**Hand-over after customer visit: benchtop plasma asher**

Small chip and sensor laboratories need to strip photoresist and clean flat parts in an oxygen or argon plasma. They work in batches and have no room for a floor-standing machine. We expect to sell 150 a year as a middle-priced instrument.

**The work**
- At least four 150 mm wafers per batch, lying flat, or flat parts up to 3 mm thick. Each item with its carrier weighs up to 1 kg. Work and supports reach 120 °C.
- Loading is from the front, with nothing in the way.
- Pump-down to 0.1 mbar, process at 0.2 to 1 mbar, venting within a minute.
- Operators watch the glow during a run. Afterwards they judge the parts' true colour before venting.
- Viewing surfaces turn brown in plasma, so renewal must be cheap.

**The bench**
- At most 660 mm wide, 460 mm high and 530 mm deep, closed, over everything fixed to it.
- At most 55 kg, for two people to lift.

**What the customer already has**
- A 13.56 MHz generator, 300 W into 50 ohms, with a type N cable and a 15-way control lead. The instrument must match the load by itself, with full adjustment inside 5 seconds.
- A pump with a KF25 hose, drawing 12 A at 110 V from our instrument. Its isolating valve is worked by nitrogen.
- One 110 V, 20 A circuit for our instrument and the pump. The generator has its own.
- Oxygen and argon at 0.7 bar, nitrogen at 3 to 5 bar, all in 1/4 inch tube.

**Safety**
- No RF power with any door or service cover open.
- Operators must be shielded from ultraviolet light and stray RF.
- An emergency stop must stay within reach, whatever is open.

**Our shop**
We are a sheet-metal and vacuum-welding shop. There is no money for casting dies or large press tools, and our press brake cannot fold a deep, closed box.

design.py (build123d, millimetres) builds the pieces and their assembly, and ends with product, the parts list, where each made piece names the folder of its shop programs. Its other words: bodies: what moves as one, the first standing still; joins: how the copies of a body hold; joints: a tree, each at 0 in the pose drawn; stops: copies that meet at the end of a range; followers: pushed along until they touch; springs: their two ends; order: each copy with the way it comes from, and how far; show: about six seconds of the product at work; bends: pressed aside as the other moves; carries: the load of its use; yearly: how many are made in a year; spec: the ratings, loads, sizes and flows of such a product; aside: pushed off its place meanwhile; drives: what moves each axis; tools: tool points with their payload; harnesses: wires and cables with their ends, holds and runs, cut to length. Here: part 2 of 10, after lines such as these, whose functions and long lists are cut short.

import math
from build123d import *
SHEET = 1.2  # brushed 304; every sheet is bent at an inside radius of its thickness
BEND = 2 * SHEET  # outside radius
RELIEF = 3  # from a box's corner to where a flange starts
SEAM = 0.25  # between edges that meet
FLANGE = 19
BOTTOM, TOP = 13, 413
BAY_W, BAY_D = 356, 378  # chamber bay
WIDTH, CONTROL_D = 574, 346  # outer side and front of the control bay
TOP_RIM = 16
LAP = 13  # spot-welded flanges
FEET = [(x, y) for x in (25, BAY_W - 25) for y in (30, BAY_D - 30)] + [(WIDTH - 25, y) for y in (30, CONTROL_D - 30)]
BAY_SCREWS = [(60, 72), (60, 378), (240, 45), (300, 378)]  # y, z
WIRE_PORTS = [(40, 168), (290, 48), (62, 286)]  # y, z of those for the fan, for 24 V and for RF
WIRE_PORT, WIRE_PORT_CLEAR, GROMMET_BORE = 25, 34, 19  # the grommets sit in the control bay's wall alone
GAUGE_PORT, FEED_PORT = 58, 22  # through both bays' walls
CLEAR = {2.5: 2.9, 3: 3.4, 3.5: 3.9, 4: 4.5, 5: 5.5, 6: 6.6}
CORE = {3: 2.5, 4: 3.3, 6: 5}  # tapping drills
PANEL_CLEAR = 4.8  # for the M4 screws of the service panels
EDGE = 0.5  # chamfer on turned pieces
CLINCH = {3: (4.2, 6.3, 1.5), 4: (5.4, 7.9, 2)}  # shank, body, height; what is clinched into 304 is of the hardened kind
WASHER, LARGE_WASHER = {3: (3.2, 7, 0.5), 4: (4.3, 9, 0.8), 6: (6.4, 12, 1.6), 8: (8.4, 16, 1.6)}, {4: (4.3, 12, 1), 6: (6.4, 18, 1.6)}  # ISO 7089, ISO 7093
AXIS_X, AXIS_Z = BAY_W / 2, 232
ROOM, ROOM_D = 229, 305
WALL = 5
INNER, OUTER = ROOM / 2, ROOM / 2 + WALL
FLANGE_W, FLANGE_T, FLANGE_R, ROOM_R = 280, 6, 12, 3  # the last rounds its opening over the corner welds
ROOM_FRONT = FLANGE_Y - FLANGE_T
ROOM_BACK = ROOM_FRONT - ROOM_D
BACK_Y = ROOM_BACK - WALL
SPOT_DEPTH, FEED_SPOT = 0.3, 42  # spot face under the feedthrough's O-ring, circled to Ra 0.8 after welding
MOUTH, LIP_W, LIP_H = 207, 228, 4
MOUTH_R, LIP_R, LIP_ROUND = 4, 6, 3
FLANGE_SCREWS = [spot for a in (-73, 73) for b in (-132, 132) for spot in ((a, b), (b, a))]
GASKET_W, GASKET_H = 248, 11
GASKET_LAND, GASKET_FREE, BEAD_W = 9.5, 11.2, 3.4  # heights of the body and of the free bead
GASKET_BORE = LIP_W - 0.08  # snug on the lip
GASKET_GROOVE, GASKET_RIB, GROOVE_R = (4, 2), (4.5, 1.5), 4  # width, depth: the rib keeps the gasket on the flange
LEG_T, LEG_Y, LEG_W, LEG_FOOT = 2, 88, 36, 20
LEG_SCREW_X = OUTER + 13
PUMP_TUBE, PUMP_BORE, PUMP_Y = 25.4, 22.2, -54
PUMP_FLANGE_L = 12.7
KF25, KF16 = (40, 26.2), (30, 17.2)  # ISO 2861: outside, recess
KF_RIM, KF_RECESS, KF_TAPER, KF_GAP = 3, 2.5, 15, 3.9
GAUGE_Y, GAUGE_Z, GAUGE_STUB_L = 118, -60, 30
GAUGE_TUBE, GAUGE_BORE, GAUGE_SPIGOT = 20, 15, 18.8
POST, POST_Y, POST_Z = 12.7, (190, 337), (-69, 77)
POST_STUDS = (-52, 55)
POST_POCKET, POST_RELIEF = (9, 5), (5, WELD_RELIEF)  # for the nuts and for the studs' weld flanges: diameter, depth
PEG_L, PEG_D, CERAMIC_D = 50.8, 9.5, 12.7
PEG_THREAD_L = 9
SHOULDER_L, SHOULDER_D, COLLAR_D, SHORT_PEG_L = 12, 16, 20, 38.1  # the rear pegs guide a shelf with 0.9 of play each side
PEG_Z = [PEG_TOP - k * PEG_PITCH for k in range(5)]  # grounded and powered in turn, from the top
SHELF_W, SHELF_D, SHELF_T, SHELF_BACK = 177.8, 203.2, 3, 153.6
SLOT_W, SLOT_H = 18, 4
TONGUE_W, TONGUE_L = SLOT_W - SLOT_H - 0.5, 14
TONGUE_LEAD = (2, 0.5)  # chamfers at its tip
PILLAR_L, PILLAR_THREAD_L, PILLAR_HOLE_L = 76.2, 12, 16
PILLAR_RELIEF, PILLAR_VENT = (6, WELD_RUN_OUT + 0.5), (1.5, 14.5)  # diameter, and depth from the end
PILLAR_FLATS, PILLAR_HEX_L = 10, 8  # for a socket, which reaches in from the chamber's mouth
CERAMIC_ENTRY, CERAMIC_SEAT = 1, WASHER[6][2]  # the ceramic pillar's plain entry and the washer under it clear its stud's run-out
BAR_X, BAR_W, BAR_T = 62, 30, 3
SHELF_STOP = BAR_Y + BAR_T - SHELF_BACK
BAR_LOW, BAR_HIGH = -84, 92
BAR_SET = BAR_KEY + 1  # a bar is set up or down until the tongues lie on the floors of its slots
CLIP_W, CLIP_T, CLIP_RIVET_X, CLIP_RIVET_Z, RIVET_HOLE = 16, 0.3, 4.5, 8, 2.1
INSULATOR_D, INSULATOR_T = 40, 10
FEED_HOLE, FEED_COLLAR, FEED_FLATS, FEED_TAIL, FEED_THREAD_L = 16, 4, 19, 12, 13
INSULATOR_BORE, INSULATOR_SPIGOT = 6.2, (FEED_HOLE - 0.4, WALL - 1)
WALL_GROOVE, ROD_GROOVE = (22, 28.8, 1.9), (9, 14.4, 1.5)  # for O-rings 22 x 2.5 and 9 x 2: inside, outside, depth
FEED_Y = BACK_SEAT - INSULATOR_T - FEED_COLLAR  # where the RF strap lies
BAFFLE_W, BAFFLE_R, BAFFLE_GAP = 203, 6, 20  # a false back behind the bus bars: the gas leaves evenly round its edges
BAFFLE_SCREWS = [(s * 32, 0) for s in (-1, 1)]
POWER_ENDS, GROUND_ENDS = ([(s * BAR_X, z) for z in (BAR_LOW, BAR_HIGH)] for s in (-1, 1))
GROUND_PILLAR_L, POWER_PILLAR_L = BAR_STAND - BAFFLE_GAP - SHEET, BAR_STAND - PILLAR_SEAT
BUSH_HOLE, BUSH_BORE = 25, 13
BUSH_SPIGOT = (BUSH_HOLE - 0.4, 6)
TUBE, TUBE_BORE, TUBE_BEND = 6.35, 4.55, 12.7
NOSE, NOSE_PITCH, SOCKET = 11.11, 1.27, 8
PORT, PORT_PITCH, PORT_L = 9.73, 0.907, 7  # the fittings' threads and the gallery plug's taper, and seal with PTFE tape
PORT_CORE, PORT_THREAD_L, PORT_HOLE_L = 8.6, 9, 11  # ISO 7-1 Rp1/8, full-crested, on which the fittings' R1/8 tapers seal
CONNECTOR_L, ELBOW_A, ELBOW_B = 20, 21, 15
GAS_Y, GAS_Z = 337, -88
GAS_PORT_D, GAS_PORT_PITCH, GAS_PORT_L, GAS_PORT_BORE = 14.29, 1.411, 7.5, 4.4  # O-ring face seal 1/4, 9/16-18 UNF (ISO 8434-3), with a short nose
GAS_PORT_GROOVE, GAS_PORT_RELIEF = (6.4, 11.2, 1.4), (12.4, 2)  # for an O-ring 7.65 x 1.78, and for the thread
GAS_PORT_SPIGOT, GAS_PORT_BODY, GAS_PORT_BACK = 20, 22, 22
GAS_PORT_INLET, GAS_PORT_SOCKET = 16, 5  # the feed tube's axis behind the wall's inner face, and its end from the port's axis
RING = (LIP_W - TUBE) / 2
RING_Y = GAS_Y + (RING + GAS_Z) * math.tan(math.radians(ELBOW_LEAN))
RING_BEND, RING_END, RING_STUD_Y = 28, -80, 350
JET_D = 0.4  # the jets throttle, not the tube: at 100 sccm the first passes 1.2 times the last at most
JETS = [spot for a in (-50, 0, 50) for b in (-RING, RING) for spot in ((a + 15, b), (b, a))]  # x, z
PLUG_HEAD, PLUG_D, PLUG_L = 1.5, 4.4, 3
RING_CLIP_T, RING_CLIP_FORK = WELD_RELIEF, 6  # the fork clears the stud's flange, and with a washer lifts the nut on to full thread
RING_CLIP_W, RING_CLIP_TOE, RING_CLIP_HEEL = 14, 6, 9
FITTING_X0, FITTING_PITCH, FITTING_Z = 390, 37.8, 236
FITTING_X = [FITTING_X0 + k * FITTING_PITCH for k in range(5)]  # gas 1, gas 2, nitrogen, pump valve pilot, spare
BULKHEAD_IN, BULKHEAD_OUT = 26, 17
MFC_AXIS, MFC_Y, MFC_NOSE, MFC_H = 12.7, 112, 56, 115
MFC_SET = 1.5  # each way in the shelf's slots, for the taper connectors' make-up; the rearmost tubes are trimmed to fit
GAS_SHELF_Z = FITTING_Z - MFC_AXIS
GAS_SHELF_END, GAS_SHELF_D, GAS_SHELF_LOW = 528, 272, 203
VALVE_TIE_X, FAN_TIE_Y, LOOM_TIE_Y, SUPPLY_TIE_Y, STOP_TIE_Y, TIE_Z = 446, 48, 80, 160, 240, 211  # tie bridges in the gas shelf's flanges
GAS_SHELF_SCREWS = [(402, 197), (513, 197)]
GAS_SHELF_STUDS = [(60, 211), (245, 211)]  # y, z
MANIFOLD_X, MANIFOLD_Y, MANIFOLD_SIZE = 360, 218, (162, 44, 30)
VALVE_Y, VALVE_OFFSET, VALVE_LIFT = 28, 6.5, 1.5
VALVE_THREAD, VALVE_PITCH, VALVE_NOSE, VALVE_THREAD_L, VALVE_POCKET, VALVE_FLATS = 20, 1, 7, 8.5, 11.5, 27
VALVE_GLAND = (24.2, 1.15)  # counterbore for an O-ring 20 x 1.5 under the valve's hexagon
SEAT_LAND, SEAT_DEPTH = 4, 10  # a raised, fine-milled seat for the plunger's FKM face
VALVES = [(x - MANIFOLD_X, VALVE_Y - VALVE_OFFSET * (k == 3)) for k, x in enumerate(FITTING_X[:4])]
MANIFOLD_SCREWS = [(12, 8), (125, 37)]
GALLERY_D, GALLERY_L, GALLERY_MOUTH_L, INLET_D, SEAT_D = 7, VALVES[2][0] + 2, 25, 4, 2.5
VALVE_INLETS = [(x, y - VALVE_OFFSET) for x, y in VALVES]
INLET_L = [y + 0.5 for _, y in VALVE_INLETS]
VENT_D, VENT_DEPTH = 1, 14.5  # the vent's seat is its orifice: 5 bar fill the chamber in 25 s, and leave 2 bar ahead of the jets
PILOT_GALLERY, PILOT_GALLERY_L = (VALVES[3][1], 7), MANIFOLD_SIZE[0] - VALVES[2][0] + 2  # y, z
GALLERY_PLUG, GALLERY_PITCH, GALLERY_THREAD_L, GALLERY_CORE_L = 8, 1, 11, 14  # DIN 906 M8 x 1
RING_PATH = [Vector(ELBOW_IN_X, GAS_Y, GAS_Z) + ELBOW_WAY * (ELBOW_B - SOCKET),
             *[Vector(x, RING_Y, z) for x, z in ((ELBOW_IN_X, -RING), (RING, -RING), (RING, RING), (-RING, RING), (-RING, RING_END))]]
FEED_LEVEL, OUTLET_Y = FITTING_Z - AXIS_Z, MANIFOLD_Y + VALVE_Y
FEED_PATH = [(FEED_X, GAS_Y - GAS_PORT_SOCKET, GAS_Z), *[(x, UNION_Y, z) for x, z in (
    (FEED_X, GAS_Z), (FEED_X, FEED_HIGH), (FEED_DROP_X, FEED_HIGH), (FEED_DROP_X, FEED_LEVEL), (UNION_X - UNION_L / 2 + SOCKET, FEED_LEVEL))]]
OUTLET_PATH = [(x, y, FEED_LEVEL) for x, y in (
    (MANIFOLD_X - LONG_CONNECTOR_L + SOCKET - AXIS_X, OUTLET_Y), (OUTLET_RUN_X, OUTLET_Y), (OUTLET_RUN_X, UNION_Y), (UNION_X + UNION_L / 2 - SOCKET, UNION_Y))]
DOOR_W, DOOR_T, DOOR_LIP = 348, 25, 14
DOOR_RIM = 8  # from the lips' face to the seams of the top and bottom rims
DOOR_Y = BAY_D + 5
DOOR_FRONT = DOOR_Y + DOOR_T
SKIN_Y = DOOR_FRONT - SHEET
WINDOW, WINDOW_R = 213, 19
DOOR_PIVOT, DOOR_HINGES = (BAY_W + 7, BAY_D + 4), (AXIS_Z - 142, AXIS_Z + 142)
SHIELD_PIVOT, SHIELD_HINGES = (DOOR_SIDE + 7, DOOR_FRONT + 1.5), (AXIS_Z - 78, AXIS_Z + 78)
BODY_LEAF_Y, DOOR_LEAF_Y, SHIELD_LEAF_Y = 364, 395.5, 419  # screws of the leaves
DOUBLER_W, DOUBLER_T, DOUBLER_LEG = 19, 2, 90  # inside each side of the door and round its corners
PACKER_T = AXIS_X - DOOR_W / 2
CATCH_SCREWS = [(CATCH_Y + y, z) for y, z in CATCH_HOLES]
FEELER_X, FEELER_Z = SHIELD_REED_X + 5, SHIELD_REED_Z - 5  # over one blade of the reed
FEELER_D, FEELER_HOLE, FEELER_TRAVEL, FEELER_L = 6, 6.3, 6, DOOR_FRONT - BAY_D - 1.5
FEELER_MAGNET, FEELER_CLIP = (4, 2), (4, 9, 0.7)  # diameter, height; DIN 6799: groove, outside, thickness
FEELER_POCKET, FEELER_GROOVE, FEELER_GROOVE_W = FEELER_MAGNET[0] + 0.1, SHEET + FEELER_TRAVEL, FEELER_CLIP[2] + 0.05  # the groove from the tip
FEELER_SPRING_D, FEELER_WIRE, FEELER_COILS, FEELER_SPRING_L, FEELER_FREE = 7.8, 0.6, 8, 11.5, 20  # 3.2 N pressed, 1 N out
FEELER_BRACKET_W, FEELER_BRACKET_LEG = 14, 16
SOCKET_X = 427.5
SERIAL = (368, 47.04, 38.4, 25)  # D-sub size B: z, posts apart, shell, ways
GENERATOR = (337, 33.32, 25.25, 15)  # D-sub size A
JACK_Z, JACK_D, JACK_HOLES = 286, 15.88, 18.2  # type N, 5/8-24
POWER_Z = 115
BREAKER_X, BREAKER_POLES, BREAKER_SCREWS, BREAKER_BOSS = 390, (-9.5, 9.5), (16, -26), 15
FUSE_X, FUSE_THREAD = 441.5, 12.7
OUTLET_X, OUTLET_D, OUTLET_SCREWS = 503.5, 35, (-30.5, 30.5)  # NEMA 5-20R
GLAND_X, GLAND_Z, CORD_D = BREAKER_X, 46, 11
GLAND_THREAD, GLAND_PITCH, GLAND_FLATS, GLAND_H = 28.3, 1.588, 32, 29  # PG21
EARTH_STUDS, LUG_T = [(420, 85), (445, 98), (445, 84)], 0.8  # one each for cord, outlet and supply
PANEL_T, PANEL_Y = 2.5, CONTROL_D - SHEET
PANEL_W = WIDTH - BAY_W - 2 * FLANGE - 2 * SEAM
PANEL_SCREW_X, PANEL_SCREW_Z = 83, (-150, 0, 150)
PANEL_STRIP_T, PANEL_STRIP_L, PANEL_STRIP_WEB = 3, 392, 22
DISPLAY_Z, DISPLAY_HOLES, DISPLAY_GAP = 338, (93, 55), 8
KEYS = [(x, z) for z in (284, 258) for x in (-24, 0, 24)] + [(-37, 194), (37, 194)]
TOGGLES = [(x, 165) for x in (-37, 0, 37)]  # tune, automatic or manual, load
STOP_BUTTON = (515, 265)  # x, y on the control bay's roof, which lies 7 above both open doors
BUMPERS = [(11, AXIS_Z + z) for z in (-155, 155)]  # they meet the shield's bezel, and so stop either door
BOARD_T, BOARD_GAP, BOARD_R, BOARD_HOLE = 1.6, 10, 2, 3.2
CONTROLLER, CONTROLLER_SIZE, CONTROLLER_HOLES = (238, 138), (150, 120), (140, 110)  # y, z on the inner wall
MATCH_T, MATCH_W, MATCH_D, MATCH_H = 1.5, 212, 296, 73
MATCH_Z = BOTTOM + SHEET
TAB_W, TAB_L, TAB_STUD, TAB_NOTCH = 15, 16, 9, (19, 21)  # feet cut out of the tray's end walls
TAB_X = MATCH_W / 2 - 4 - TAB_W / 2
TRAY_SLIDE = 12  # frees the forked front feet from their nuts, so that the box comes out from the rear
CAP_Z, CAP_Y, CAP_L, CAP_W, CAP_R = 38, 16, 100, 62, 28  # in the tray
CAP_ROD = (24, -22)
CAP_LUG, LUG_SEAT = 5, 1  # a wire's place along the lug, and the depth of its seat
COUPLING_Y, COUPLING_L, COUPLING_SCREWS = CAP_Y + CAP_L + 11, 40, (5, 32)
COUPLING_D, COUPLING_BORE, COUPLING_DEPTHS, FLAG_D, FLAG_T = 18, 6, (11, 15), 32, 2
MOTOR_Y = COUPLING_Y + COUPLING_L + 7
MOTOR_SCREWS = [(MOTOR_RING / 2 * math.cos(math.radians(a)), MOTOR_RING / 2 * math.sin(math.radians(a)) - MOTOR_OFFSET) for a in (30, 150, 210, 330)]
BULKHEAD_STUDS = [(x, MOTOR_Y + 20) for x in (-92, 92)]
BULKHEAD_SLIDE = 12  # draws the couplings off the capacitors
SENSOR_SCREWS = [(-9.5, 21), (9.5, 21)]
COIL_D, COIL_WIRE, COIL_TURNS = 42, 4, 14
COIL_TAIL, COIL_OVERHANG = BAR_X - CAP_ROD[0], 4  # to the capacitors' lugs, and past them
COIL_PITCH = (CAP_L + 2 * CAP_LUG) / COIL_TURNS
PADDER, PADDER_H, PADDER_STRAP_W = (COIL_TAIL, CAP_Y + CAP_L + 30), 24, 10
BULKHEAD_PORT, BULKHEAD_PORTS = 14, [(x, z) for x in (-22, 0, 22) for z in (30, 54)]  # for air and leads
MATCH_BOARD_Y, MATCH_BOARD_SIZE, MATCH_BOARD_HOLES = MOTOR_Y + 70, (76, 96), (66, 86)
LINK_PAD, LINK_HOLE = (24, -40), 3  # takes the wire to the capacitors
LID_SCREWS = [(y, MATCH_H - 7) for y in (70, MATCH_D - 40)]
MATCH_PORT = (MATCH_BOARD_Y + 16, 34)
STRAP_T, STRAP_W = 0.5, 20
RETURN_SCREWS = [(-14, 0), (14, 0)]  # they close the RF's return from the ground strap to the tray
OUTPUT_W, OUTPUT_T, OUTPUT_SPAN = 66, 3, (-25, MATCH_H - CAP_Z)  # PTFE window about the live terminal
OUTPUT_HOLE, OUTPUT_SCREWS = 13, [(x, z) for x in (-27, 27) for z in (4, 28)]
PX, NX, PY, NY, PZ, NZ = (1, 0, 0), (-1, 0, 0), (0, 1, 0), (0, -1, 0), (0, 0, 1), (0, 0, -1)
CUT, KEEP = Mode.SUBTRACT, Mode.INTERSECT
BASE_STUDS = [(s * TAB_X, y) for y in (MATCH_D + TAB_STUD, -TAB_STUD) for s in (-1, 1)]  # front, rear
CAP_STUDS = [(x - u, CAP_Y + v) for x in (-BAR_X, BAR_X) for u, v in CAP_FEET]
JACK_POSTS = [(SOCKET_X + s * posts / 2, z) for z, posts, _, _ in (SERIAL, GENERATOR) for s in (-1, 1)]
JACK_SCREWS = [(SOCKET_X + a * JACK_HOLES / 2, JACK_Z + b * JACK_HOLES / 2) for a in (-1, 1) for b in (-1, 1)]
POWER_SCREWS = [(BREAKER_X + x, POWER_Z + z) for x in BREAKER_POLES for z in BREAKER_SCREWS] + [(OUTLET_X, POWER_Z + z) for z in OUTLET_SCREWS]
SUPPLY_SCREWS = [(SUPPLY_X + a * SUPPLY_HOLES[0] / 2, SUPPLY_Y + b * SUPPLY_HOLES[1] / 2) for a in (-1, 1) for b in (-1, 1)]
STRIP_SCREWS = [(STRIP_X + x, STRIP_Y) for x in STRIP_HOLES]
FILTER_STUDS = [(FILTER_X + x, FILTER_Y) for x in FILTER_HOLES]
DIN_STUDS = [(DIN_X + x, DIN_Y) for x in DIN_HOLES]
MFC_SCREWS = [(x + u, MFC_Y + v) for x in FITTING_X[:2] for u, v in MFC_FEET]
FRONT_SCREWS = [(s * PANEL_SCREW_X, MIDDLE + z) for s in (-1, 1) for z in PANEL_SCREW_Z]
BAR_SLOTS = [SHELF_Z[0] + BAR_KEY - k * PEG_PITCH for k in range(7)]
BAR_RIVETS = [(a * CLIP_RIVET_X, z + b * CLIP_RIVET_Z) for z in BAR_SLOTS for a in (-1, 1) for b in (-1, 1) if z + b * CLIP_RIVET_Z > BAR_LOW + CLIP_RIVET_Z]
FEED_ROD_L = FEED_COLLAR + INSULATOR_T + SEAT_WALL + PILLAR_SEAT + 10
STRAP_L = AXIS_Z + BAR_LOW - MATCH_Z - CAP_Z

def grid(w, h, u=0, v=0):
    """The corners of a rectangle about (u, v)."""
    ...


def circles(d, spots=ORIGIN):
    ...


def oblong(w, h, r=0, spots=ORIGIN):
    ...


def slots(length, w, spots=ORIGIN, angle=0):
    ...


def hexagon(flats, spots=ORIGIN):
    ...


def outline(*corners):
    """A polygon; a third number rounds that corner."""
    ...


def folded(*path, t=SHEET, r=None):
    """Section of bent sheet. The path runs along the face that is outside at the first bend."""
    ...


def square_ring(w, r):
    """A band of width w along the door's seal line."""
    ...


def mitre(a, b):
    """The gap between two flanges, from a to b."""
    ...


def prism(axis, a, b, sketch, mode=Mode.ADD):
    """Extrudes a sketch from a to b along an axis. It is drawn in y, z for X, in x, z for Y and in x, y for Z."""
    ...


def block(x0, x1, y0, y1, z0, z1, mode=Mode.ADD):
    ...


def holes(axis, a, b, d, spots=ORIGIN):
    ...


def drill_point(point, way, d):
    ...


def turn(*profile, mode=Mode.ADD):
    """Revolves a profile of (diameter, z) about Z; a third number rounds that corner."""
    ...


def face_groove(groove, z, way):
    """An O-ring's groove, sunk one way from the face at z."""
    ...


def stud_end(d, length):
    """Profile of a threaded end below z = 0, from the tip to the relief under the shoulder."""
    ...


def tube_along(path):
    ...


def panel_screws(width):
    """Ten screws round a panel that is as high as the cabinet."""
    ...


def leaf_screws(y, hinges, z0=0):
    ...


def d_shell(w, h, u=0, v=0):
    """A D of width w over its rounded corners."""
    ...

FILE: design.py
# ---- Control bay
def make_control_hood():
    with BuildPart() as hood:
        prism("X", BAY_W, WIDTH - BEND, folded((CONTROL_D, TOP - TOP_RIM), (CONTROL_D, TOP), (0, TOP), (0, BOTTOM)))
        prism("Y", RELIEF, CONTROL_D - RELIEF, folded((WIDTH - 9, TOP), (WIDTH, TOP), (WIDTH, TOP - FLANGE)))
        prism("Z", BOTTOM, TOP - RELIEF, folded((WIDTH - 9, 0), (WIDTH, 0), (WIDTH, FLANGE)))
        prism("X", WIDTH - BEND, WIDTH, mitre((0, TOP), (FLANGE + 1, TOP - FLANGE - 1)), CUT)
        holes("X", WIDTH - SHEET, WIDTH, CLINCH[4][0], panel_screws(CONTROL_D))
        holes("Z", TOP - SHEET, TOP, CLEAR[3], SUPPLY_SCREWS + STRIP_SCREWS)
        holes("Z", TOP - SHEET, TOP, 22.3, [STOP_BUTTON])
        rear = ("Y", 0, SHEET)
        for z, _, shell, _ in (SERIAL, GENERATOR):
            prism(*rear, d_shell(shell + 3, 11.4, SOCKET_X, z), CUT)
        holes(*rear, 3.2, JACK_POSTS + JACK_SCREWS)
        holes(*rear, JACK_D + 0.32, [(SOCKET_X, JACK_Z)])
        holes(*rear, 11.5, [(x, FITTING_Z) for x in FITTING_X])
        holes(*rear, BREAKER_BOSS + 1, [(BREAKER_X + x, POWER_Z) for x in BREAKER_POLES])
        holes(*rear, CLEAR[3.5], POWER_SCREWS)
        holes(*rear, CLEAR[4], GAS_SHELF_SCREWS)
        holes(*rear, FUSE_THREAD + 0.3, [(FUSE_X, POWER_Z)])
        holes(*rear, OUTLET_D + 0.6, [(OUTLET_X, POWER_Z)])
        holes(*rear, GLAND_THREAD + 0.2, [(GLAND_X, GLAND_Z)])
    return hood.part


def make_control_chassis():
    first, last = SHEET + BEND, CONTROL_D - BEND
    with BuildPart() as chassis:
        prism("Y", first, last, folded((BAY_W, TOP - first), (BAY_W, BOTTOM), (WIDTH - BEND, BOTTOM)))
        prism("Y", FLANGE, last - 2, folded((BAY_W, TOP - 12), (BAY_W, TOP - SHEET), (BAY_W + LAP, TOP - SHEET)))
        prism("Y", FLANGE + SEAM, CONTROL_D - RELIEF, folded((WIDTH - 9, BOTTOM), (WIDTH, BOTTOM), (WIDTH, BOTTOM + FLANGE)))
        prism("Z", BOTTOM + FLANGE, TOP - 6, folded((BAY_W, 9), (BAY_W, SHEET), (BAY_W + LAP, SHEET)))
        prism("X", BAY_W + RELIEF, WIDTH - 4, folded((9, BOTTOM), (SHEET, BOTTOM), (SHEET, BOTTOM + LAP)))
        prism("Z", BOTTOM + FLANGE + SEAM, TOP - TOP_RIM - SEAM, folded((BAY_W, last - 9), (BAY_W, CONTROL_D), (BAY_W + FLANGE, CONTROL_D)))
        prism("X", BAY_W + RELIEF, WIDTH - RELIEF, folded((last - 9, BOTTOM), (CONTROL_D, BOTTOM), (CONTROL_D, BOTTOM + FLANGE)))
        holes("X", WIDTH - SHEET, WIDTH, CLINCH[4][0], panel_screws(CONTROL_D))
        wall, floor = ("X", BAY_W, BAY_W + SHEET), ("Z", BOTTOM, BOTTOM + SHEET)
        holes(*wall, CLEAR[4], BAY_SCREWS)
        holes(*wall, GAUGE_PORT, [(GAUGE_Y, AXIS_Z + GAUGE_Z)])
        holes(*wall, FEED_PORT, [(OUTLET_Y, FITTING_Z)])
        holes(*wall, WIRE_PORT, WIRE_PORTS)
        holes(*wall, 4, GAS_SHELF_STUDS)
        holes(*wall, CLINCH[3][0], grid(*CONTROLLER_HOLES, *CONTROLLER))
        holes(*floor, CLINCH[4][0], FEET[4:])
        holes(*floor, 4, FILTER_STUDS + DIN_STUDS + EARTH_STUDS)
    return chassis.part


def make_corner_post():
    with BuildPart() as post:
        prism("Z", BOTTOM + FLANGE, TOP - FLANGE, folded((WIDTH - FLANGE, CONTROL_D), (WIDTH, CONTROL_D), (WIDTH, CONTROL_D - FLANGE)))
        block(WIDTH - FLANGE, WIDTH - RELIEF, PANEL_Y, CONTROL_D, TOP - FLANGE, TOP - TOP_RIM)
        holes("X", WIDTH - SHEET, WIDTH, CLINCH[4][0], panel_screws(CONTROL_D))
    return post.part


def make_panel_strip():  # its web carries the open door's knock on the bumpers to roof and floor
    with BuildPart() as strip:
        prism("Y", -PANEL_STRIP_L / 2, PANEL_STRIP_L / 2, folded((21, 0), (-17, 0), (-17, PANEL_STRIP_WEB), t=PANEL_STRIP_T))
        holes("Z", 0, PANEL_STRIP_T, CLINCH[3][0], [(0, z) for z in PANEL_SCREW_Z])
    return strip.part


def make_side_panel():
    with BuildPart() as panel:
        block(0, SHEET, BEND, CONTROL_D - BEND, BOTTOM, TOP - BEND)
        holes("X", 0, SHEET, PANEL_CLEAR, panel_screws(CONTROL_D))
    return panel.part


def make_front_panel():
    with BuildPart() as panel:
        block(-PANEL_W / 2, PANEL_W / 2, 0, PANEL_T, BOTTOM + FLANGE + SEAM, TOP - TOP_RIM - SEAM)
        face = ("Y", 0, PANEL_T)
        holes(*face, CLEAR[3], FRONT_SCREWS)
        prism(*face, oblong(78, 26, 1, [(0, DISPLAY_Z)]), CUT)
        holes(*face, CLEAR[2.5], grid(*DISPLAY_HOLES, 0, DISPLAY_Z))
        holes(*face, 16.2, KEYS)
        holes(*face, 6.2, TOGGLES)
        holes(*face, CLEAR[4], BUMPERS)
    return panel.part


def make_gas_shelf():
    wall = BAY_W + SHEET
    with BuildPart() as shelf:
        block(wall + BEND, GAS_SHELF_END - BEND, SHEET + BEND, GAS_SHELF_D - BEND, GAS_SHELF_Z - SHEET, GAS_SHELF_Z)
        prism("X", 385, GAS_SHELF_END - RELIEF, folded((12, GAS_SHELF_Z), (SHEET, GAS_SHELF_Z), (SHEET, 188)))
        prism("Y", 30, GAS_SHELF_D - RELIEF, folded((wall, GAS_SHELF_LOW), (wall, GAS_SHELF_Z), (GAS_SHELF_END, GAS_SHELF_Z), (GAS_SHELF_END, GAS_SHELF_LOW)))
        prism("X", 385, GAS_SHELF_END - RELIEF, folded((GAS_SHELF_D - 12, GAS_SHELF_Z), (GAS_SHELF_D, GAS_SHELF_Z), (GAS_SHELF_D, GAS_SHELF_LOW)))
        prism("Y", GAS_SHELF_D - SHEET, GAS_SHELF_D, oblong(3, 7, 1, [(VALVE_TIE_X + s * 4, TIE_Z) for s in (-1, 1)]), CUT)
        prism("X", GAS_SHELF_END - SHEET, GAS_SHELF_END, oblong(3, 7, 1, [(y + s * 4, TIE_Z) for y in (FAN_TIE_Y, LOOM_TIE_Y, SUPPLY_TIE_Y, STOP_TIE_Y) for s in (-1, 1)]), CUT)
        holes("Y", SHEET, BEND, CLINCH[4][0], GAS_SHELF_SCREWS)
        holes("X", wall, wall + SHEET, CLEAR[4], GAS_SHELF_STUDS)
        top = ("Z", GAS_SHELF_Z - SHEET, GAS_SHELF_Z)
        prism(*top, slots(CLEAR[4] + 2 * MFC_SET, CLEAR[4], MFC_SCREWS, 90), CUT)
        holes(*top, CLINCH[4][0], [(MANIFOLD_X + x, MANIFOLD_Y + y) for x, y in MANIFOLD_SCREWS])
    return shelf.part


def make_controller_board():
    with BuildPart() as board:
        prism("Z", 0, BOARD_T, oblong(*CONTROLLER_SIZE, BOARD_R))
        holes("Z", 0, BOARD_T, BOARD_HOLE, grid(*CONTROLLER_HOLES))
    return board.part


# ---- Chamber
def make_chamber_plate():  # roof and floor
    with BuildPart() as plate:
        block(-OUTER, OUTER, ROOM_BACK, ROOM_FRONT, 0, WALL)
    return plate.part


def make_gas_wall():
    with BuildPart() as plate:
        block(0, WALL, ROOM_BACK, ROOM_FRONT, -INNER, INNER)
        holes("X", 0, WALL, GAS_PORT_SPIGOT + 0.2, [(GAS_Y, GAS_Z)])
    return plate.part


def make_gauge_wall():
    with BuildPart() as plate:
        block(0, WALL, ROOM_BACK, ROOM_FRONT, -INNER, INNER)
        holes("X", 0, WALL, GAUGE_SPIGOT + 0.2, [(GAUGE_Y, GAUGE_Z)])
    return plate.part


def make_chamber_back(faced=True):
    with BuildPart() as plate:
        prism("Y", 0, WALL, oblong(2 * OUTER, 2 * OUTER))
        holes("Y", 0, WALL, PUMP_TUBE + 0.1)
        holes("Y", 0, WALL, FEED_HOLE, POWER_ENDS[:1])
        if faced:
            holes("Y", 0, SPOT_DEPTH, FEED_SPOT, POWER_ENDS[:1])
    return plate.part


def make_chamber_flange():
    """Its opening is flush with the walls, so the vacuum seam lies open to the torch just inside it."""
    with BuildPart() as flange:
        prism("Z", -FLANGE_T, 0, oblong(FLANGE_W, FLANGE_W, FLANGE_R) - oblong(ROOM, ROOM, ROOM_R))
        prism("Z", -GASKET_GROOVE[1], 0, square_ring(GASKET_GROOVE[0], GROOVE_R), CUT)
        holes("Z", -FLANGE_T, 0, 4, FLANGE_SCREWS)
    return flange.part


def make_mouth_frame():
    """Its lip keeps the gasket from being sucked in. It carries the jet ring, and both slide into the finished chamber and out for cleaning."""
    with BuildPart() as frame:
        prism("Z", -FLANGE_T, LIP_H, oblong(LIP_W, LIP_W, LIP_R) - oblong(MOUTH, MOUTH, MOUTH_R))
        fillet(frame.edges().group_by(Axis.Z)[-1], LIP_ROUND)
    return frame.part


def make_gasket():
    """Silicone of 50 Shore A, drawn free. The door's springs seat the glass on its bead; the vacuum's 5.7 kN then squeeze the whole by 23%."""
    with BuildPart() as gasket:
        prism("Z", 0, GASKET_LAND, oblong(GASKET_W, GASKET_W, 1.5) - oblong(GASKET_BORE, GASKET_BORE, LIP_R))
        prism("Z", -GASKET_RIB[1], 0, square_ring(GASKET_RIB[0], GROOVE_R))
        prism("Z", GASKET_LAND, GASKET_FREE, square_ring(BEAD_W, 2))
        fillet(gasket.edges().group_by(Axis.Z)[-1], 1.4)
    return gasket.part


def make_chamber_leg():
    with BuildPart() as leg:
        prism("Y", -LEG_W / 2, LEG_W / 2, folded((0, AXIS_Z - INNER + 15 - MATCH_Z), (0, 0), (LEG_FOOT, 0), t=LEG_T))
        holes("Z", 0, LEG_T, CLINCH[4][0], [(LEG_SCREW_X - OUTER, 0)])
    return leg.part


def kf_profile(size, tube, bore):
    """An ISO 2861 flange with its face on z = 0, from the bore round to the tube."""
    outside, recess = size
    back = KF_RIM + (outside - tube) / 2 * math.tan(math.radians(KF_TAPER))
    return [(bore, KF_RECESS), (recess, KF_RECESS), (recess, 0), (outside, 0), (outside, KF_RIM), (tube, back)]


def make_pump_flange():  # KF25
    with BuildPart() as flange:
        turn(*kf_profile(KF25, PUMP_TUBE, PUMP_BORE), (PUMP_TUBE, PUMP_FLANGE_L), (PUMP_BORE, PUMP_FLANGE_L))
    return flange.part


def make_sleeve(outside, bore, length):
    with BuildPart() as sleeve:
        turn((bore, 0), (outside, 0), (outside, length), (bore, length))
    return sleeve.part


def make_pump_tube():
    return make_sleeve(PUMP_TUBE, PUMP_BORE, ROOM_BACK - PUMP_Y - PUMP_FLANGE_L)


def make_gauge_stub():  # KF16
    with BuildPart() as stub:
        turn(*kf_profile(KF16, GAUGE_TUBE, GAUGE_BORE), (GAUGE_TUBE, GAUGE_STUB_L - WALL), (GAUGE_SPIGOT, GAUGE_STUB_L - WALL), (GAUGE_SPIGOT, GAUGE_STUB_L), (GAUGE_BORE, GAUGE_STUB_L))
    return stub.part


def make_gas_port():
    """Welded to the wall and to the feed tube, so its only joint lies inside the chamber. The elbow leaves its flat face sideways, with the jet ring."""
    root, relief = GAS_PORT_RELIEF
    inlet = [(0, -GAS_PORT_INLET)]
    with BuildPart() as port:
        turn((0, -GAS_PORT_BACK), (GAS_PORT_BODY - 2 * EDGE, -GAS_PORT_BACK), (GAS_PORT_BODY, EDGE - GAS_PORT_BACK), (GAS_PORT_BODY, -WALL), (GAS_PORT_SPIGOT, -WALL), (GAS_PORT_SPIGOT, 0),
             (root, 0), (root, relief), (GAS_PORT_D, relief), (GAS_PORT_D, GAS_PORT_L - 0.7), (GAS_PORT_D - 1.4, GAS_PORT_L), (0, GAS_PORT_L))
        holes("Z", -GAS_PORT_INLET - GAS_PORT_BORE / 2 - EDGE, GAS_PORT_L, GAS_PORT_BORE)
        holes("X", -GAS_PORT_BODY / 2, -GAS_PORT_SOCKET, TUBE + 0.05, inlet)
        drill_point((-GAS_PORT_SOCKET, *inlet[0]), PX, TUBE + 0.05)
        holes("X", -GAS_PORT_SOCKET, 0, INLET_D, inlet)
        face_groove(GAS_PORT_GROOVE, GAS_PORT_L, -1)
    return port.part


def make_jet_ring():
    middle = (RING_PATH[1] + RING_PATH[2]) / 2
    with BuildPart() as ring:
        with BuildLine(mode=Mode.PRIVATE) as path:
            FilletPolyline(*RING_PATH[:2], middle, radius=TUBE_BEND)
            FilletPolyline(middle, *RING_PATH[2:], radius=RING_BEND)
        tube_along(path.wire())
        holes("Y", RING_Y - TUBE, RING_Y, JET_D, JETS)
    return ring.part


def make_ring_plug():
    with BuildPart() as plug:
        turn((0, -PLUG_HEAD), (TUBE, -PLUG_HEAD), (TUBE, 0), (PLUG_D, 0), (PLUG_D, PLUG_L - EDGE), (PLUG_D - 2 * EDGE, PLUG_L), (0, PLUG_L))
    return plug.part


def make_ring_clip():
    """It ties the jet ring to the mouth frame; its forked foot slides under a dome nut's washer."""
    rise, high = RING_CLIP_HEEL, INNER - RING + TUBE / 2
    with BuildPart() as clip:
        prism("Y", -RING_CLIP_W / 2, RING_CLIP_W / 2, folded((-RING_CLIP_TOE, 0), (rise, 0), (rise, high), (ROOM_FRONT - RING_STUD_Y, high), t=RING_CLIP_T))
        prism("Z", 0, RING_CLIP_T, slots(2 * RING_CLIP_TOE + RING_CLIP_FORK, RING_CLIP_FORK, [(-RING_CLIP_TOE, 0)]), CUT)
    return clip.part

def make_bent_tube(corners):
    with BuildPart() as tube:
        with BuildLine(mode=Mode.PRIVATE) as path:
            FilletPolyline(*corners, radius=TUBE_BEND)
        tube_along(path.wire())
    return tube.part


def make_feed_tube():
    return make_bent_tube(FEED_PATH)


def make_outlet_tube():
    return make_bent_tube(OUTLET_PATH)


def make_short_tube():
    return make_sleeve(TUBE, TUBE_BORE, MFC_Y - MFC_NOSE - BULKHEAD_IN + 2 * SOCKET)


def make_long_tube():
    return make_sleeve(TUBE, TUBE_BORE, MANIFOLD_Y - CONNECTOR_L - BULKHEAD_IN + 2 * SOCKET)


def make_manifold():
    length, depth, height = MANIFOLD_SIZE
    ports, outlet = [(x, MFC_AXIS) for x, _ in VALVES], [(VALVE_Y, MFC_AXIS)]
    with BuildPart() as manifold:
        block(0, length, 0, depth, 0, height)
        holes("Z", height - VALVE_THREAD_L, height, VALVE_THREAD, VALVES)
        holes("Z", height - VALVE_POCKET, height, VALVE_THREAD - VALVE_PITCH, VALVES)
        holes("Z", height - VALVE_GLAND[1], height, VALVE_GLAND[0], VALVES)
        prism("Z", height - VALVE_POCKET, height - SEAT_DEPTH, circles(SEAT_LAND, VALVES))
        for axis, spots, deep in (("Y", ports, PORT_HOLE_L), ("X", outlet, GALLERY_MOUTH_L)):
            holes(axis, 0, PORT_THREAD_L, PORT, spots)
            holes(axis, 0, deep, PORT_CORE, spots)
        for port, deep in zip(ports, INLET_L):  # from each port up into its valve's pocket
            holes("Y", 0, deep, INLET_D, [port])
        holes("Z", MFC_AXIS, height, SEAT_D, VALVE_INLETS)
        holes("Z", MFC_AXIS, height, SEAT_D, VALVES[:2])  # seats of both gases
        holes("Z", height - VENT_DEPTH, height, VENT_D, VALVES[2:3])  # and of the vent
        holes("X", 0, GALLERY_L, GALLERY_D, outlet)  # their gallery
        holes("Z", PILOT_GALLERY[1], height, SEAT_D, [VALVE_INLETS[2], VALVES[3]])  # nitrogen to the pilot valve's seat
        holes("X", length - PILOT_GALLERY_L, length, CORE[6], [PILOT_GALLERY])
        holes("X", length - GALLERY_CORE_L, length, GALLERY_PLUG - GALLERY_PITCH, [PILOT_GALLERY])
        holes("X", length - GALLERY_THREAD_L, length, GALLERY_PLUG, [PILOT_GALLERY])
        for step, way, d in (((GALLERY_MOUTH_L, *outlet[0]), PX, PORT_CORE), ((length - GALLERY_CORE_L, *PILOT_GALLERY), NX, GALLERY_PLUG - GALLERY_PITCH)):
            drill_point(step, way, d)  # at each gallery's step
        holes("Z", 0, height, CLEAR[4], MANIFOLD_SCREWS)
    return manifold.part


# ---- Shelves and electrodes
def make_post():
    with BuildPart() as post:
        block(0, POST, -POST / 2, POST / 2, *POST_Z)
        holes("X", 0, POST, 4, [(0, z) for z in PEG_Z])
        holes("X", 0, POST, CLEAR[3], [(0, z) for z in POST_STUDS])
        holes("X", 0, POST_RELIEF[1], POST_RELIEF[0], [(0, z) for z in POST_STUDS])
        holes("X", POST - POST_POCKET[1], POST, POST_POCKET[0], [(0, z) for z in POST_STUDS])
    return post.part


def make_ground_peg():
    with BuildPart() as peg:
        turn(*stud_end(4, PEG_THREAD_L), (PEG_D, 0), (PEG_D, PEG_L - EDGE), (PEG_D - 2 * EDGE, PEG_L), (0, PEG_L))
    return peg.part


def make_shoulder_peg():
    with BuildPart() as peg:
        add(make_ground_peg())
        turn((0, 0), (SHOULDER_D, 0), (SHOULDER_D, SHOULDER_L - EDGE), (SHOULDER_D - 2 * EDGE, SHOULDER_L), (0, SHOULDER_L))
    return peg.part


def make_pillar(length, foot=4):
    """Tapped at both ends, with a hexagon at its head; cross holes let the air out from under the screws."""
    with BuildPart() as pillar:
        prism("Z", 0, length, circles(CERAMIC_D))
        chamfer(pillar.edges().filter_by(GeomType.CIRCLE), EDGE)
        prism("Z", length - PILLAR_HEX_L, length, circles(2 * CERAMIC_D) - hexagon(PILLAR_FLATS), CUT)
        for d, z, way in ((foot, 0, 1), (4, length, -1)):
            holes("Z", z, z + way * PILLAR_THREAD_L, d)
            holes("Z", z, z + way * PILLAR_HOLE_L, CORE[d])
            holes("Y", 0, CERAMIC_D, PILLAR_VENT[0], [(0, z + way * PILLAR_VENT[1])])
        if foot < PILLAR_RELIEF[0]:
            holes("Z", 0, PILLAR_RELIEF[1], PILLAR_RELIEF[0])  # clears the stud's weld flange and run-out
    return pillar.part


def make_ceramic_standoff(length):
    with BuildPart() as standoff:
        prism("Z", 0, length, circles(CERAMIC_D))
        chamfer(standoff.edges().filter_by(GeomType.CIRCLE), EDGE)
        holes("Z", 0, PILLAR_THREAD_L, 4)
        holes("Z", length - PILLAR_THREAD_L, length, 4)
        holes("Z", 0, CERAMIC_ENTRY, PILLAR_RELIEF[0])
    return standoff.part


def make_ground_pillar():
    return make_pillar(GROUND_PILLAR_L)


def make_power_pillar():
    """It is the feedthrough's nut: 1.4 N m on its hexagon load the disc springs."""
    return make_pillar(POWER_PILLAR_L, 6)


def make_shelf(chamfered=True):
    """The tongue goes into the ground bar; turned over, into the power bar."""
    half, stop, tip = SHELF_W / 2, SHELF_STOP, SHELF_STOP - TONGUE_L
    left, right = BAR_X - TONGUE_W / 2, BAR_X + TONGUE_W / 2
    with BuildPart() as shelf:
        prism("Z", -SHELF_T / 2, SHELF_T / 2, outline(
            (half, 0, 5), (half, SHELF_D, 5), (-half, SHELF_D, 5), (-half, 0, 5), (left - 6, 0), (left - 6, stop), (left, stop),
            (left, tip, 3), (right, tip, 3), (right, stop), (right + 6, stop), (right + 6, 0)))
        for s in (-1, 1) if chamfered else ():
            face = s * SHELF_T / 2
            prism("X", left, right, outline((tip, face), (tip + TONGUE_LEAD[0], face), (tip, face - s * TONGUE_LEAD[1])), CUT)
    return shelf.part


def make_bus_bar():
    with BuildPart() as bar:
        prism("Y", 0, BAR_T, oblong(BAR_W, BAR_HIGH - BAR_LOW + 20, 13, [(0, (BAR_HIGH + BAR_LOW) / 2)]))
        prism("Y", 0, BAR_T, slots(SLOT_W, SLOT_H, [(0, z + (SLOT_H - SHELF_T) / 2) for z in BAR_SLOTS]), CUT)
        holes("Y", 0, BAR_T, RIVET_HOLE, BAR_RIVETS)
        prism("Y", 0, BAR_T, slots(CLEAR[4] + 2 * BAR_SET, CLEAR[4], [(0, BAR_LOW), (0, BAR_HIGH)], 90), CUT)
    return bar.part


def make_contact_clip():  # as it sits on a shelf's tongue
    with BuildPart() as clip:
        prism("X", -CLIP_W / 2, CLIP_W / 2, folded((0, CLIP_RIVET_Z + 3.2), (0, 3.5), (-7, SHELF_T / 2 - 0.12), (-10, 3), t=CLIP_T, r=4 * CLIP_T))
        holes("Y", -1, 0, RIVET_HOLE, [(x, CLIP_RIVET_Z) for x in (-CLIP_RIVET_X, CLIP_RIVET_X)])
    return clip.part


def make_baffle():
    with BuildPart() as baffle:
        plate = ("Y", -SHEET, 0)
        prism(*plate, oblong(BAFFLE_W, BAFFLE_W, BAFFLE_R))
        holes(*plate, CLEAR[4], GROUND_ENDS + BAFFLE_SCREWS)
        holes(*plate, BUSH_HOLE, POWER_ENDS[:1])
        holes(*plate, CERAMIC_D + 0.8, POWER_ENDS[1:])
    return baffle.part


def make_bush(length, bore, spigot, deep):
    with BuildPart() as bush:
        turn((bore, -deep), (spigot - 2 * EDGE, -deep), (spigot, EDGE - deep), (spigot, 0), (INSULATOR_D, 0),
             (INSULATOR_D, length - 2 * EDGE), (INSULATOR_D - 4 * EDGE, length), (bore, length))
    return bush.part


def make_baffle_bush():
    return make_bush(BAFFLE_GAP, BUSH_BORE, *BUSH_SPIGOT)


def make_inner_insulator():
    return make_bush(INSULATOR_T, INSULATOR_BORE, *INSULATOR_SPIGOT)


def make_outer_insulator():
    with BuildPart() as insulator:
        prism("Z", 0, INSULATOR_T, circles(INSULATOR_D) - circles(INSULATOR_BORE))
        face_groove(WALL_GROOVE, 0, 1)
        face_groove(ROD_GROOVE, INSULATOR_T, -1)
    return insulator.part


def make_feedthrough_rod():
    with BuildPart() as rod:
        turn(*stud_end(6, FEED_TAIL), (6, 0), (6, FEED_ROD_L - 0.7), (4.6, FEED_ROD_L), (0, FEED_ROD_L))
        prism("Z", 0, FEED_COLLAR, hexagon(FEED_FLATS))
    return rod.part


# ---- Matching network; the tray's origin is the middle of its rear lower edge
def make_match_tray():
    t, half = MATCH_T, MATCH_W / 2
    notches = oblong(*TAB_NOTCH, 0, [(s * TAB_X, TAB_NOTCH[1] / 2) for s in (-1, 1)])
    with BuildPart() as tray:
        prism("Y", 2 * t, MATCH_D - 2 * t, folded((-half, MATCH_H), (-half, 0), (half, 0), (half, MATCH_H), t=t))
        prism("X", 4 - half, half - 4, folded((0, MATCH_H), (0, 0), (MATCH_D, 0), (MATCH_D, MATCH_H), t=t))
        prism("Y", 0, 2 * t, notches, CUT)
        prism("Y", MATCH_D - 2 * t, MATCH_D, notches, CUT)
        prism("Z", 0, t, oblong(TAB_W, MATCH_D + 2 * TAB_L, 3, [(s * TAB_X, MATCH_D / 2) for s in (-1, 1)]))
        prism("Z", 0, t, slots(TRAY_SLIDE + CLEAR[4], CLEAR[4], [(x, y + TRAY_SLIDE / 2) for x, y in BASE_STUDS], 90), CUT)
        prism("Y", 0, t, slots(110, 40, [(-BAR_X, MATCH_H)], 90), CUT)  # keeps clear of the RF strap
        prism("Y", 0, t, slots(2 * (MATCH_H - CAP_Z) + 13, 13, [(BAR_X, MATCH_H)], 90), CUT)
        prism("Y", 0, MATCH_D, slots(46, 4, [(x, CAP_Z) for x in range(-24, 25, 8)], 90), CUT)  # air
        holes("Y", 0, t, CLEAR[3], [(x - BAR_X, CAP_Z + z) for x, z in OUTPUT_SCREWS])
        holes("Y", 0, t, CLINCH[4][0], [(x + BAR_X, CAP_Z + z) for x, z in RETURN_SCREWS])
        holes("X", -half, half, CLINCH[3][0], LID_SCREWS)
        holes("X", half - t, half, WIRE_PORT, [MATCH_PORT])
        holes("Z", 0, t, 4, CAP_STUDS + BULKHEAD_STUDS + [PADDER])
        holes("Z", 0, t, CLINCH[3][0], grid(*MATCH_BOARD_HOLES, 0, MATCH_BOARD_Y))
    return tray.part


def make_match_lid():
    half, top = MATCH_W / 2 + MATCH_T, MATCH_H + 2 * MATCH_T
    with BuildPart() as lid:
        prism("Y", 0, MATCH_D, folded((-half, top - 17), (-half, top), (half, top), (half, top - 17), t=MATCH_T))
        prism("Z", top - MATCH_T, top, oblong(40, 20, 4, [(-BAR_X, 0)]), CUT)
        holes("X", -half, half, CLEAR[3], LID_SCREWS)
    return lid.part


def make_output_window():
    """It shuts the wide gap that the tray keeps round the tuning capacitor's terminal."""
    with BuildPart() as window:
        block(-OUTPUT_W / 2, OUTPUT_W / 2, 0, OUTPUT_T, *OUTPUT_SPAN)
        holes("Y", 0, OUTPUT_T, OUTPUT_HOLE)
        holes("Y", 0, OUTPUT_T, CLEAR[3], OUTPUT_SCREWS)
    return window.part


def make_motor_bulkhead():
    y, half = MOTOR_Y - MATCH_T, MATCH_W / 2 - 4
    with BuildPart() as bulkhead:
        prism("X", -half, half, folded((y, MATCH_H), (y, MATCH_T), (y + 28, MATCH_T), t=MATCH_T))
        block(-42, 42, y, y + 28, 0, 4 * MATCH_T, CUT)
        holes("Y", y, MOTOR_Y, 12.3, [(x, CAP_Z) for x in (-BAR_X, BAR_X)])
        holes("Y", y, MOTOR_Y, CLEAR[3], [(x + u, CAP_Z + v) for x in (-BAR_X, BAR_X) for u, v in MOTOR_SCREWS])
        holes("Y", y, MOTOR_Y, CLINCH[3][0], [(x + u, CAP_Z + v) for x in (-BAR_X, BAR_X) for u, v in SENSOR_SCREWS])
        holes("Y", y, MOTOR_Y, BULKHEAD_PORT, BULKHEAD_PORTS)
        prism("Z", MATCH_T, 2 * MATCH_T, slots(BULKHEAD_SLIDE + CLEAR[4], CLEAR[4], [(u, v - BULKHEAD_SLIDE / 2) for u, v in BULKHEAD_STUDS], 90), CUT)
    return bulkhead.part


def make_coupling():
    """It insulates the rotor from the motor; its half disc tells the light barrier both ends of the travel."""
    flag = COUPLING_L - FLAG_T
    with BuildPart() as coupling:
        turn((0, 0), (COUPLING_D - 2 * EDGE, 0), (COUPLING_D, EDGE), (COUPLING_D, flag), (FLAG_D, flag), (FLAG_D, COUPLING_L), (0, COUPLING_L))
        prism("Z", flag, COUPLING_L, oblong(FLAG_D + 2, FLAG_D, 0, [(0, -FLAG_D / 2)]) - circles(COUPLING_D), CUT)
        holes("Z", 0, COUPLING_DEPTHS[0], COUPLING_BORE)
        holes("Z", COUPLING_L - COUPLING_DEPTHS[1], COUPLING_L, COUPLING_BORE)
        holes("Y", 0, COUPLING_D / 2, 3, [(0, z) for z in COUPLING_SCREWS])
    return coupling.part


def make_coil():
    levels = [(k - COIL_TURNS / 2) * COIL_PITCH for k in range(COIL_TURNS + 1)]
    sections = [Plane.XZ * circles(COIL_WIRE, [(COIL_D / 2, z)]) for z in levels]
    with BuildPart() as coil:
        with BuildLine(mode=Mode.PRIVATE):
            turns = [Helix(COIL_PITCH, COIL_PITCH, COIL_D / 2, center=(0, 0, z)) for z in levels[:-1]]
        extrude(sections[0], COIL_TAIL + COIL_OVERHANG, dir=NY)
        for section, path in zip(sections, turns):
            sweep(section, path, is_frenet=True)
        extrude(sections[-1], COIL_TAIL + COIL_OVERHANG, dir=PY)
    return coil.part


def make_match_board():
    with BuildPart() as board:
        prism("Z", 0, BOARD_T, oblong(*MATCH_BOARD_SIZE, BOARD_R))
        holes("Z", 0, BOARD_T, BOARD_HOLE, grid(*MATCH_BOARD_HOLES))
        holes("Z", 0, BOARD_T, LINK_HOLE, [LINK_PAD])
    return board.part


def make_rf_strap():
    step = FEED_Y - BACK_Y
    with BuildPart() as strap:
        prism("X", -STRAP_W / 2, STRAP_W / 2, folded((0, -10), (0, 20), (step, 20), (step, STRAP_L + 10), t=STRAP_T, r=1))
        holes("Y", step - 1, 0, CLEAR[6], [(0, 0), (0, STRAP_L)])
    return strap.part


def make_ground_strap():
    with BuildPart() as strap:
        prism("Y", -STRAP_T, 0, oblong(2 * STRAP_W, STRAP_L + 20, 3, [(0, STRAP_L / 2)]))
        holes("Y", -1, 0, CLEAR[6])
        holes("Y", -1, 0, CLEAR[4], RETURN_SCREWS)
        holes("Y", -1, 0, WASHER[8][0], [(0, STRAP_L)])
    return strap.part


def make_padder_strap():
    lug_y, lug_z, top = CAP_Y + CAP_L, CAP_Z + CAP_ROD[1] - COIL_WIRE / 2 + LUG_SEAT, MATCH_T + PADDER_H
    with BuildPart() as strap:
        prism("X", -PADDER_STRAP_W / 2, PADDER_STRAP_W / 2, folded((lug_y + 2, lug_z), (lug_y + 13, lug_z), (lug_y + 13, top), (PADDER[1] + 6, top), t=STRAP_T, r=1))
        holes("Z", top, top + STRAP_T, CLEAR[4], [(0, PADDER[1])])
    return strap.part


# ---- Doors
def make_door_pan():
    half, lip = DOOR_W / 2, DOOR_W / 2 - DOOR_LIP
    seam, inside = DOOR_Y + DOOR_RIM, half - SHEET - SEAM
    with BuildPart() as pan:
        prism("Z", BEND - half, half - BEND, folded((-lip, DOOR_Y), (-half, DOOR_Y), (-half, DOOR_FRONT), (half, DOOR_FRONT), (half, DOOR_Y), (lip, DOOR_Y)))
        prism("X", RELIEF - half, half - RELIEF, folded((seam, -half), (DOOR_FRONT, -half), (DOOR_FRONT, half), (seam, half)))
        for s in (-1, 1):
            prism("Y", DOOR_Y, DOOR_Y + BEND, outline((0, 0), (half, s * half), (-half, s * half)), CUT)  # mitres
            block(s * half, s * (half - SHEET), DOOR_Y + RELIEF, DOOR_FRONT - RELIEF, -half, half)  # the sides close the corners
            block(-inside, inside, seam, DOOR_FRONT - RELIEF, s * half, s * (half - SHEET))
        prism("Y", SKIN_Y, DOOR_FRONT, oblong(WINDOW, WINDOW, WINDOW_R), CUT)
        holes("X", half - SHEET, half, CLEAR[4], leaf_screws(DOOR_LEAF_Y, DOOR_HINGES, AXIS_Z))
        holes("X", half - SHEET, half, CLEAR[3], leaf_screws(DOOR_LEAF_Y, SHIELD_HINGES, AXIS_Z))
        holes("X", -half, SHEET - half, CLEAR[4], CATCH_SCREWS)
        holes("Y", SKIN_Y, DOOR_FRONT, FEELER_HOLE, [(FEELER_X - AXIS_X, FEELER_Z - AXIS_Z)])
    return pan.part


def make_door_rim():  # no punch gets under four mitred lips, so two are welded on and ground flush
    half, inside, gap = DOOR_W / 2, DOOR_W / 2 - SHEET - SEAM, SEAM * math.sqrt(2)
    with BuildPart() as rim:
        prism("X", BEND + gap - half, half - BEND - gap, folded((DOOR_Y + DOOR_RIM, half), (DOOR_Y, half), (DOOR_Y, half - DOOR_LIP)))
        for s in (-1, 1):
            prism("Y", DOOR_Y, DOOR_Y + BEND, outline((0, gap), (s * half, half + gap), (s * half, gap)), CUT)
        block(-inside, inside, DOOR_Y + RELIEF, DOOR_Y + DOOR_RIM, half - SHEET, half)
    return rim.part


def make_doubler(side, nuts):
    """It carries the nuts, and its legs tie the door's side to the top and bottom walls."""
    inside = DOOR_W / 2 - SHEET
    x, tip = side * inside, side * (inside - DOUBLER_LEG)
    with BuildPart() as doubler:
        prism("Y", DOOR_LEAF_Y - DOUBLER_W / 2, DOOR_LEAF_Y + DOUBLER_W / 2, folded((tip, -inside), (x, -inside), (x, inside), (tip, inside), t=DOUBLER_T))
        for d, spots in nuts.items():
            holes("X", x, x - side * DOUBLER_T, CLINCH[d][0], spots)
    return doubler.part


def make_hinge_doubler():
    return make_doubler(1, {4: leaf_screws(DOOR_LEAF_Y, DOOR_HINGES, AXIS_Z), 3: leaf_screws(DOOR_LEAF_Y, SHIELD_HINGES, AXIS_Z)})


def make_catch_doubler():
    return make_doubler(-1, {4: CATCH_SCREWS})


def make_feeler():
    """From the tip that the shield presses to the magnet's pocket."""
    root, groove_end = FEELER_CLIP[0], FEELER_GROOVE + FEELER_GROOVE_W
    with BuildPart() as feeler:
        turn((0, 0), (FEELER_D - 2 * EDGE, 0), (FEELER_D, EDGE), (FEELER_D, FEELER_GROOVE), (root, FEELER_GROOVE), (root, groove_end), (FEELER_D, groove_end), (FEELER_D, FEELER_L), (0, FEELER_L))
        holes("Z", FEELER_L - FEELER_MAGNET[1], FEELER_L, FEELER_POCKET)
    return feeler.part


def make_feeler_bracket():
    """About the feeler's axis, with the spring's seat on y = 0."""
    wall = PACKER_T + SHEET + DOUBLER_T - FEELER_X
    with BuildPart() as bracket:
        prism("Z", -FEELER_BRACKET_W / 2, FEELER_BRACKET_W / 2, folded((FEELER_BRACKET_W / 2, -SHEET), (wall, -SHEET), (wall, FEELER_BRACKET_LEG - SHEET)))
        holes("Y", -SHEET, 0, FEELER_HOLE)
    return bracket.part


def make_feeler_spring():
    return make_sleeve(FEELER_SPRING_D, FEELER_SPRING_D - 2 * FEELER_WIRE, FEELER_SPRING_L)
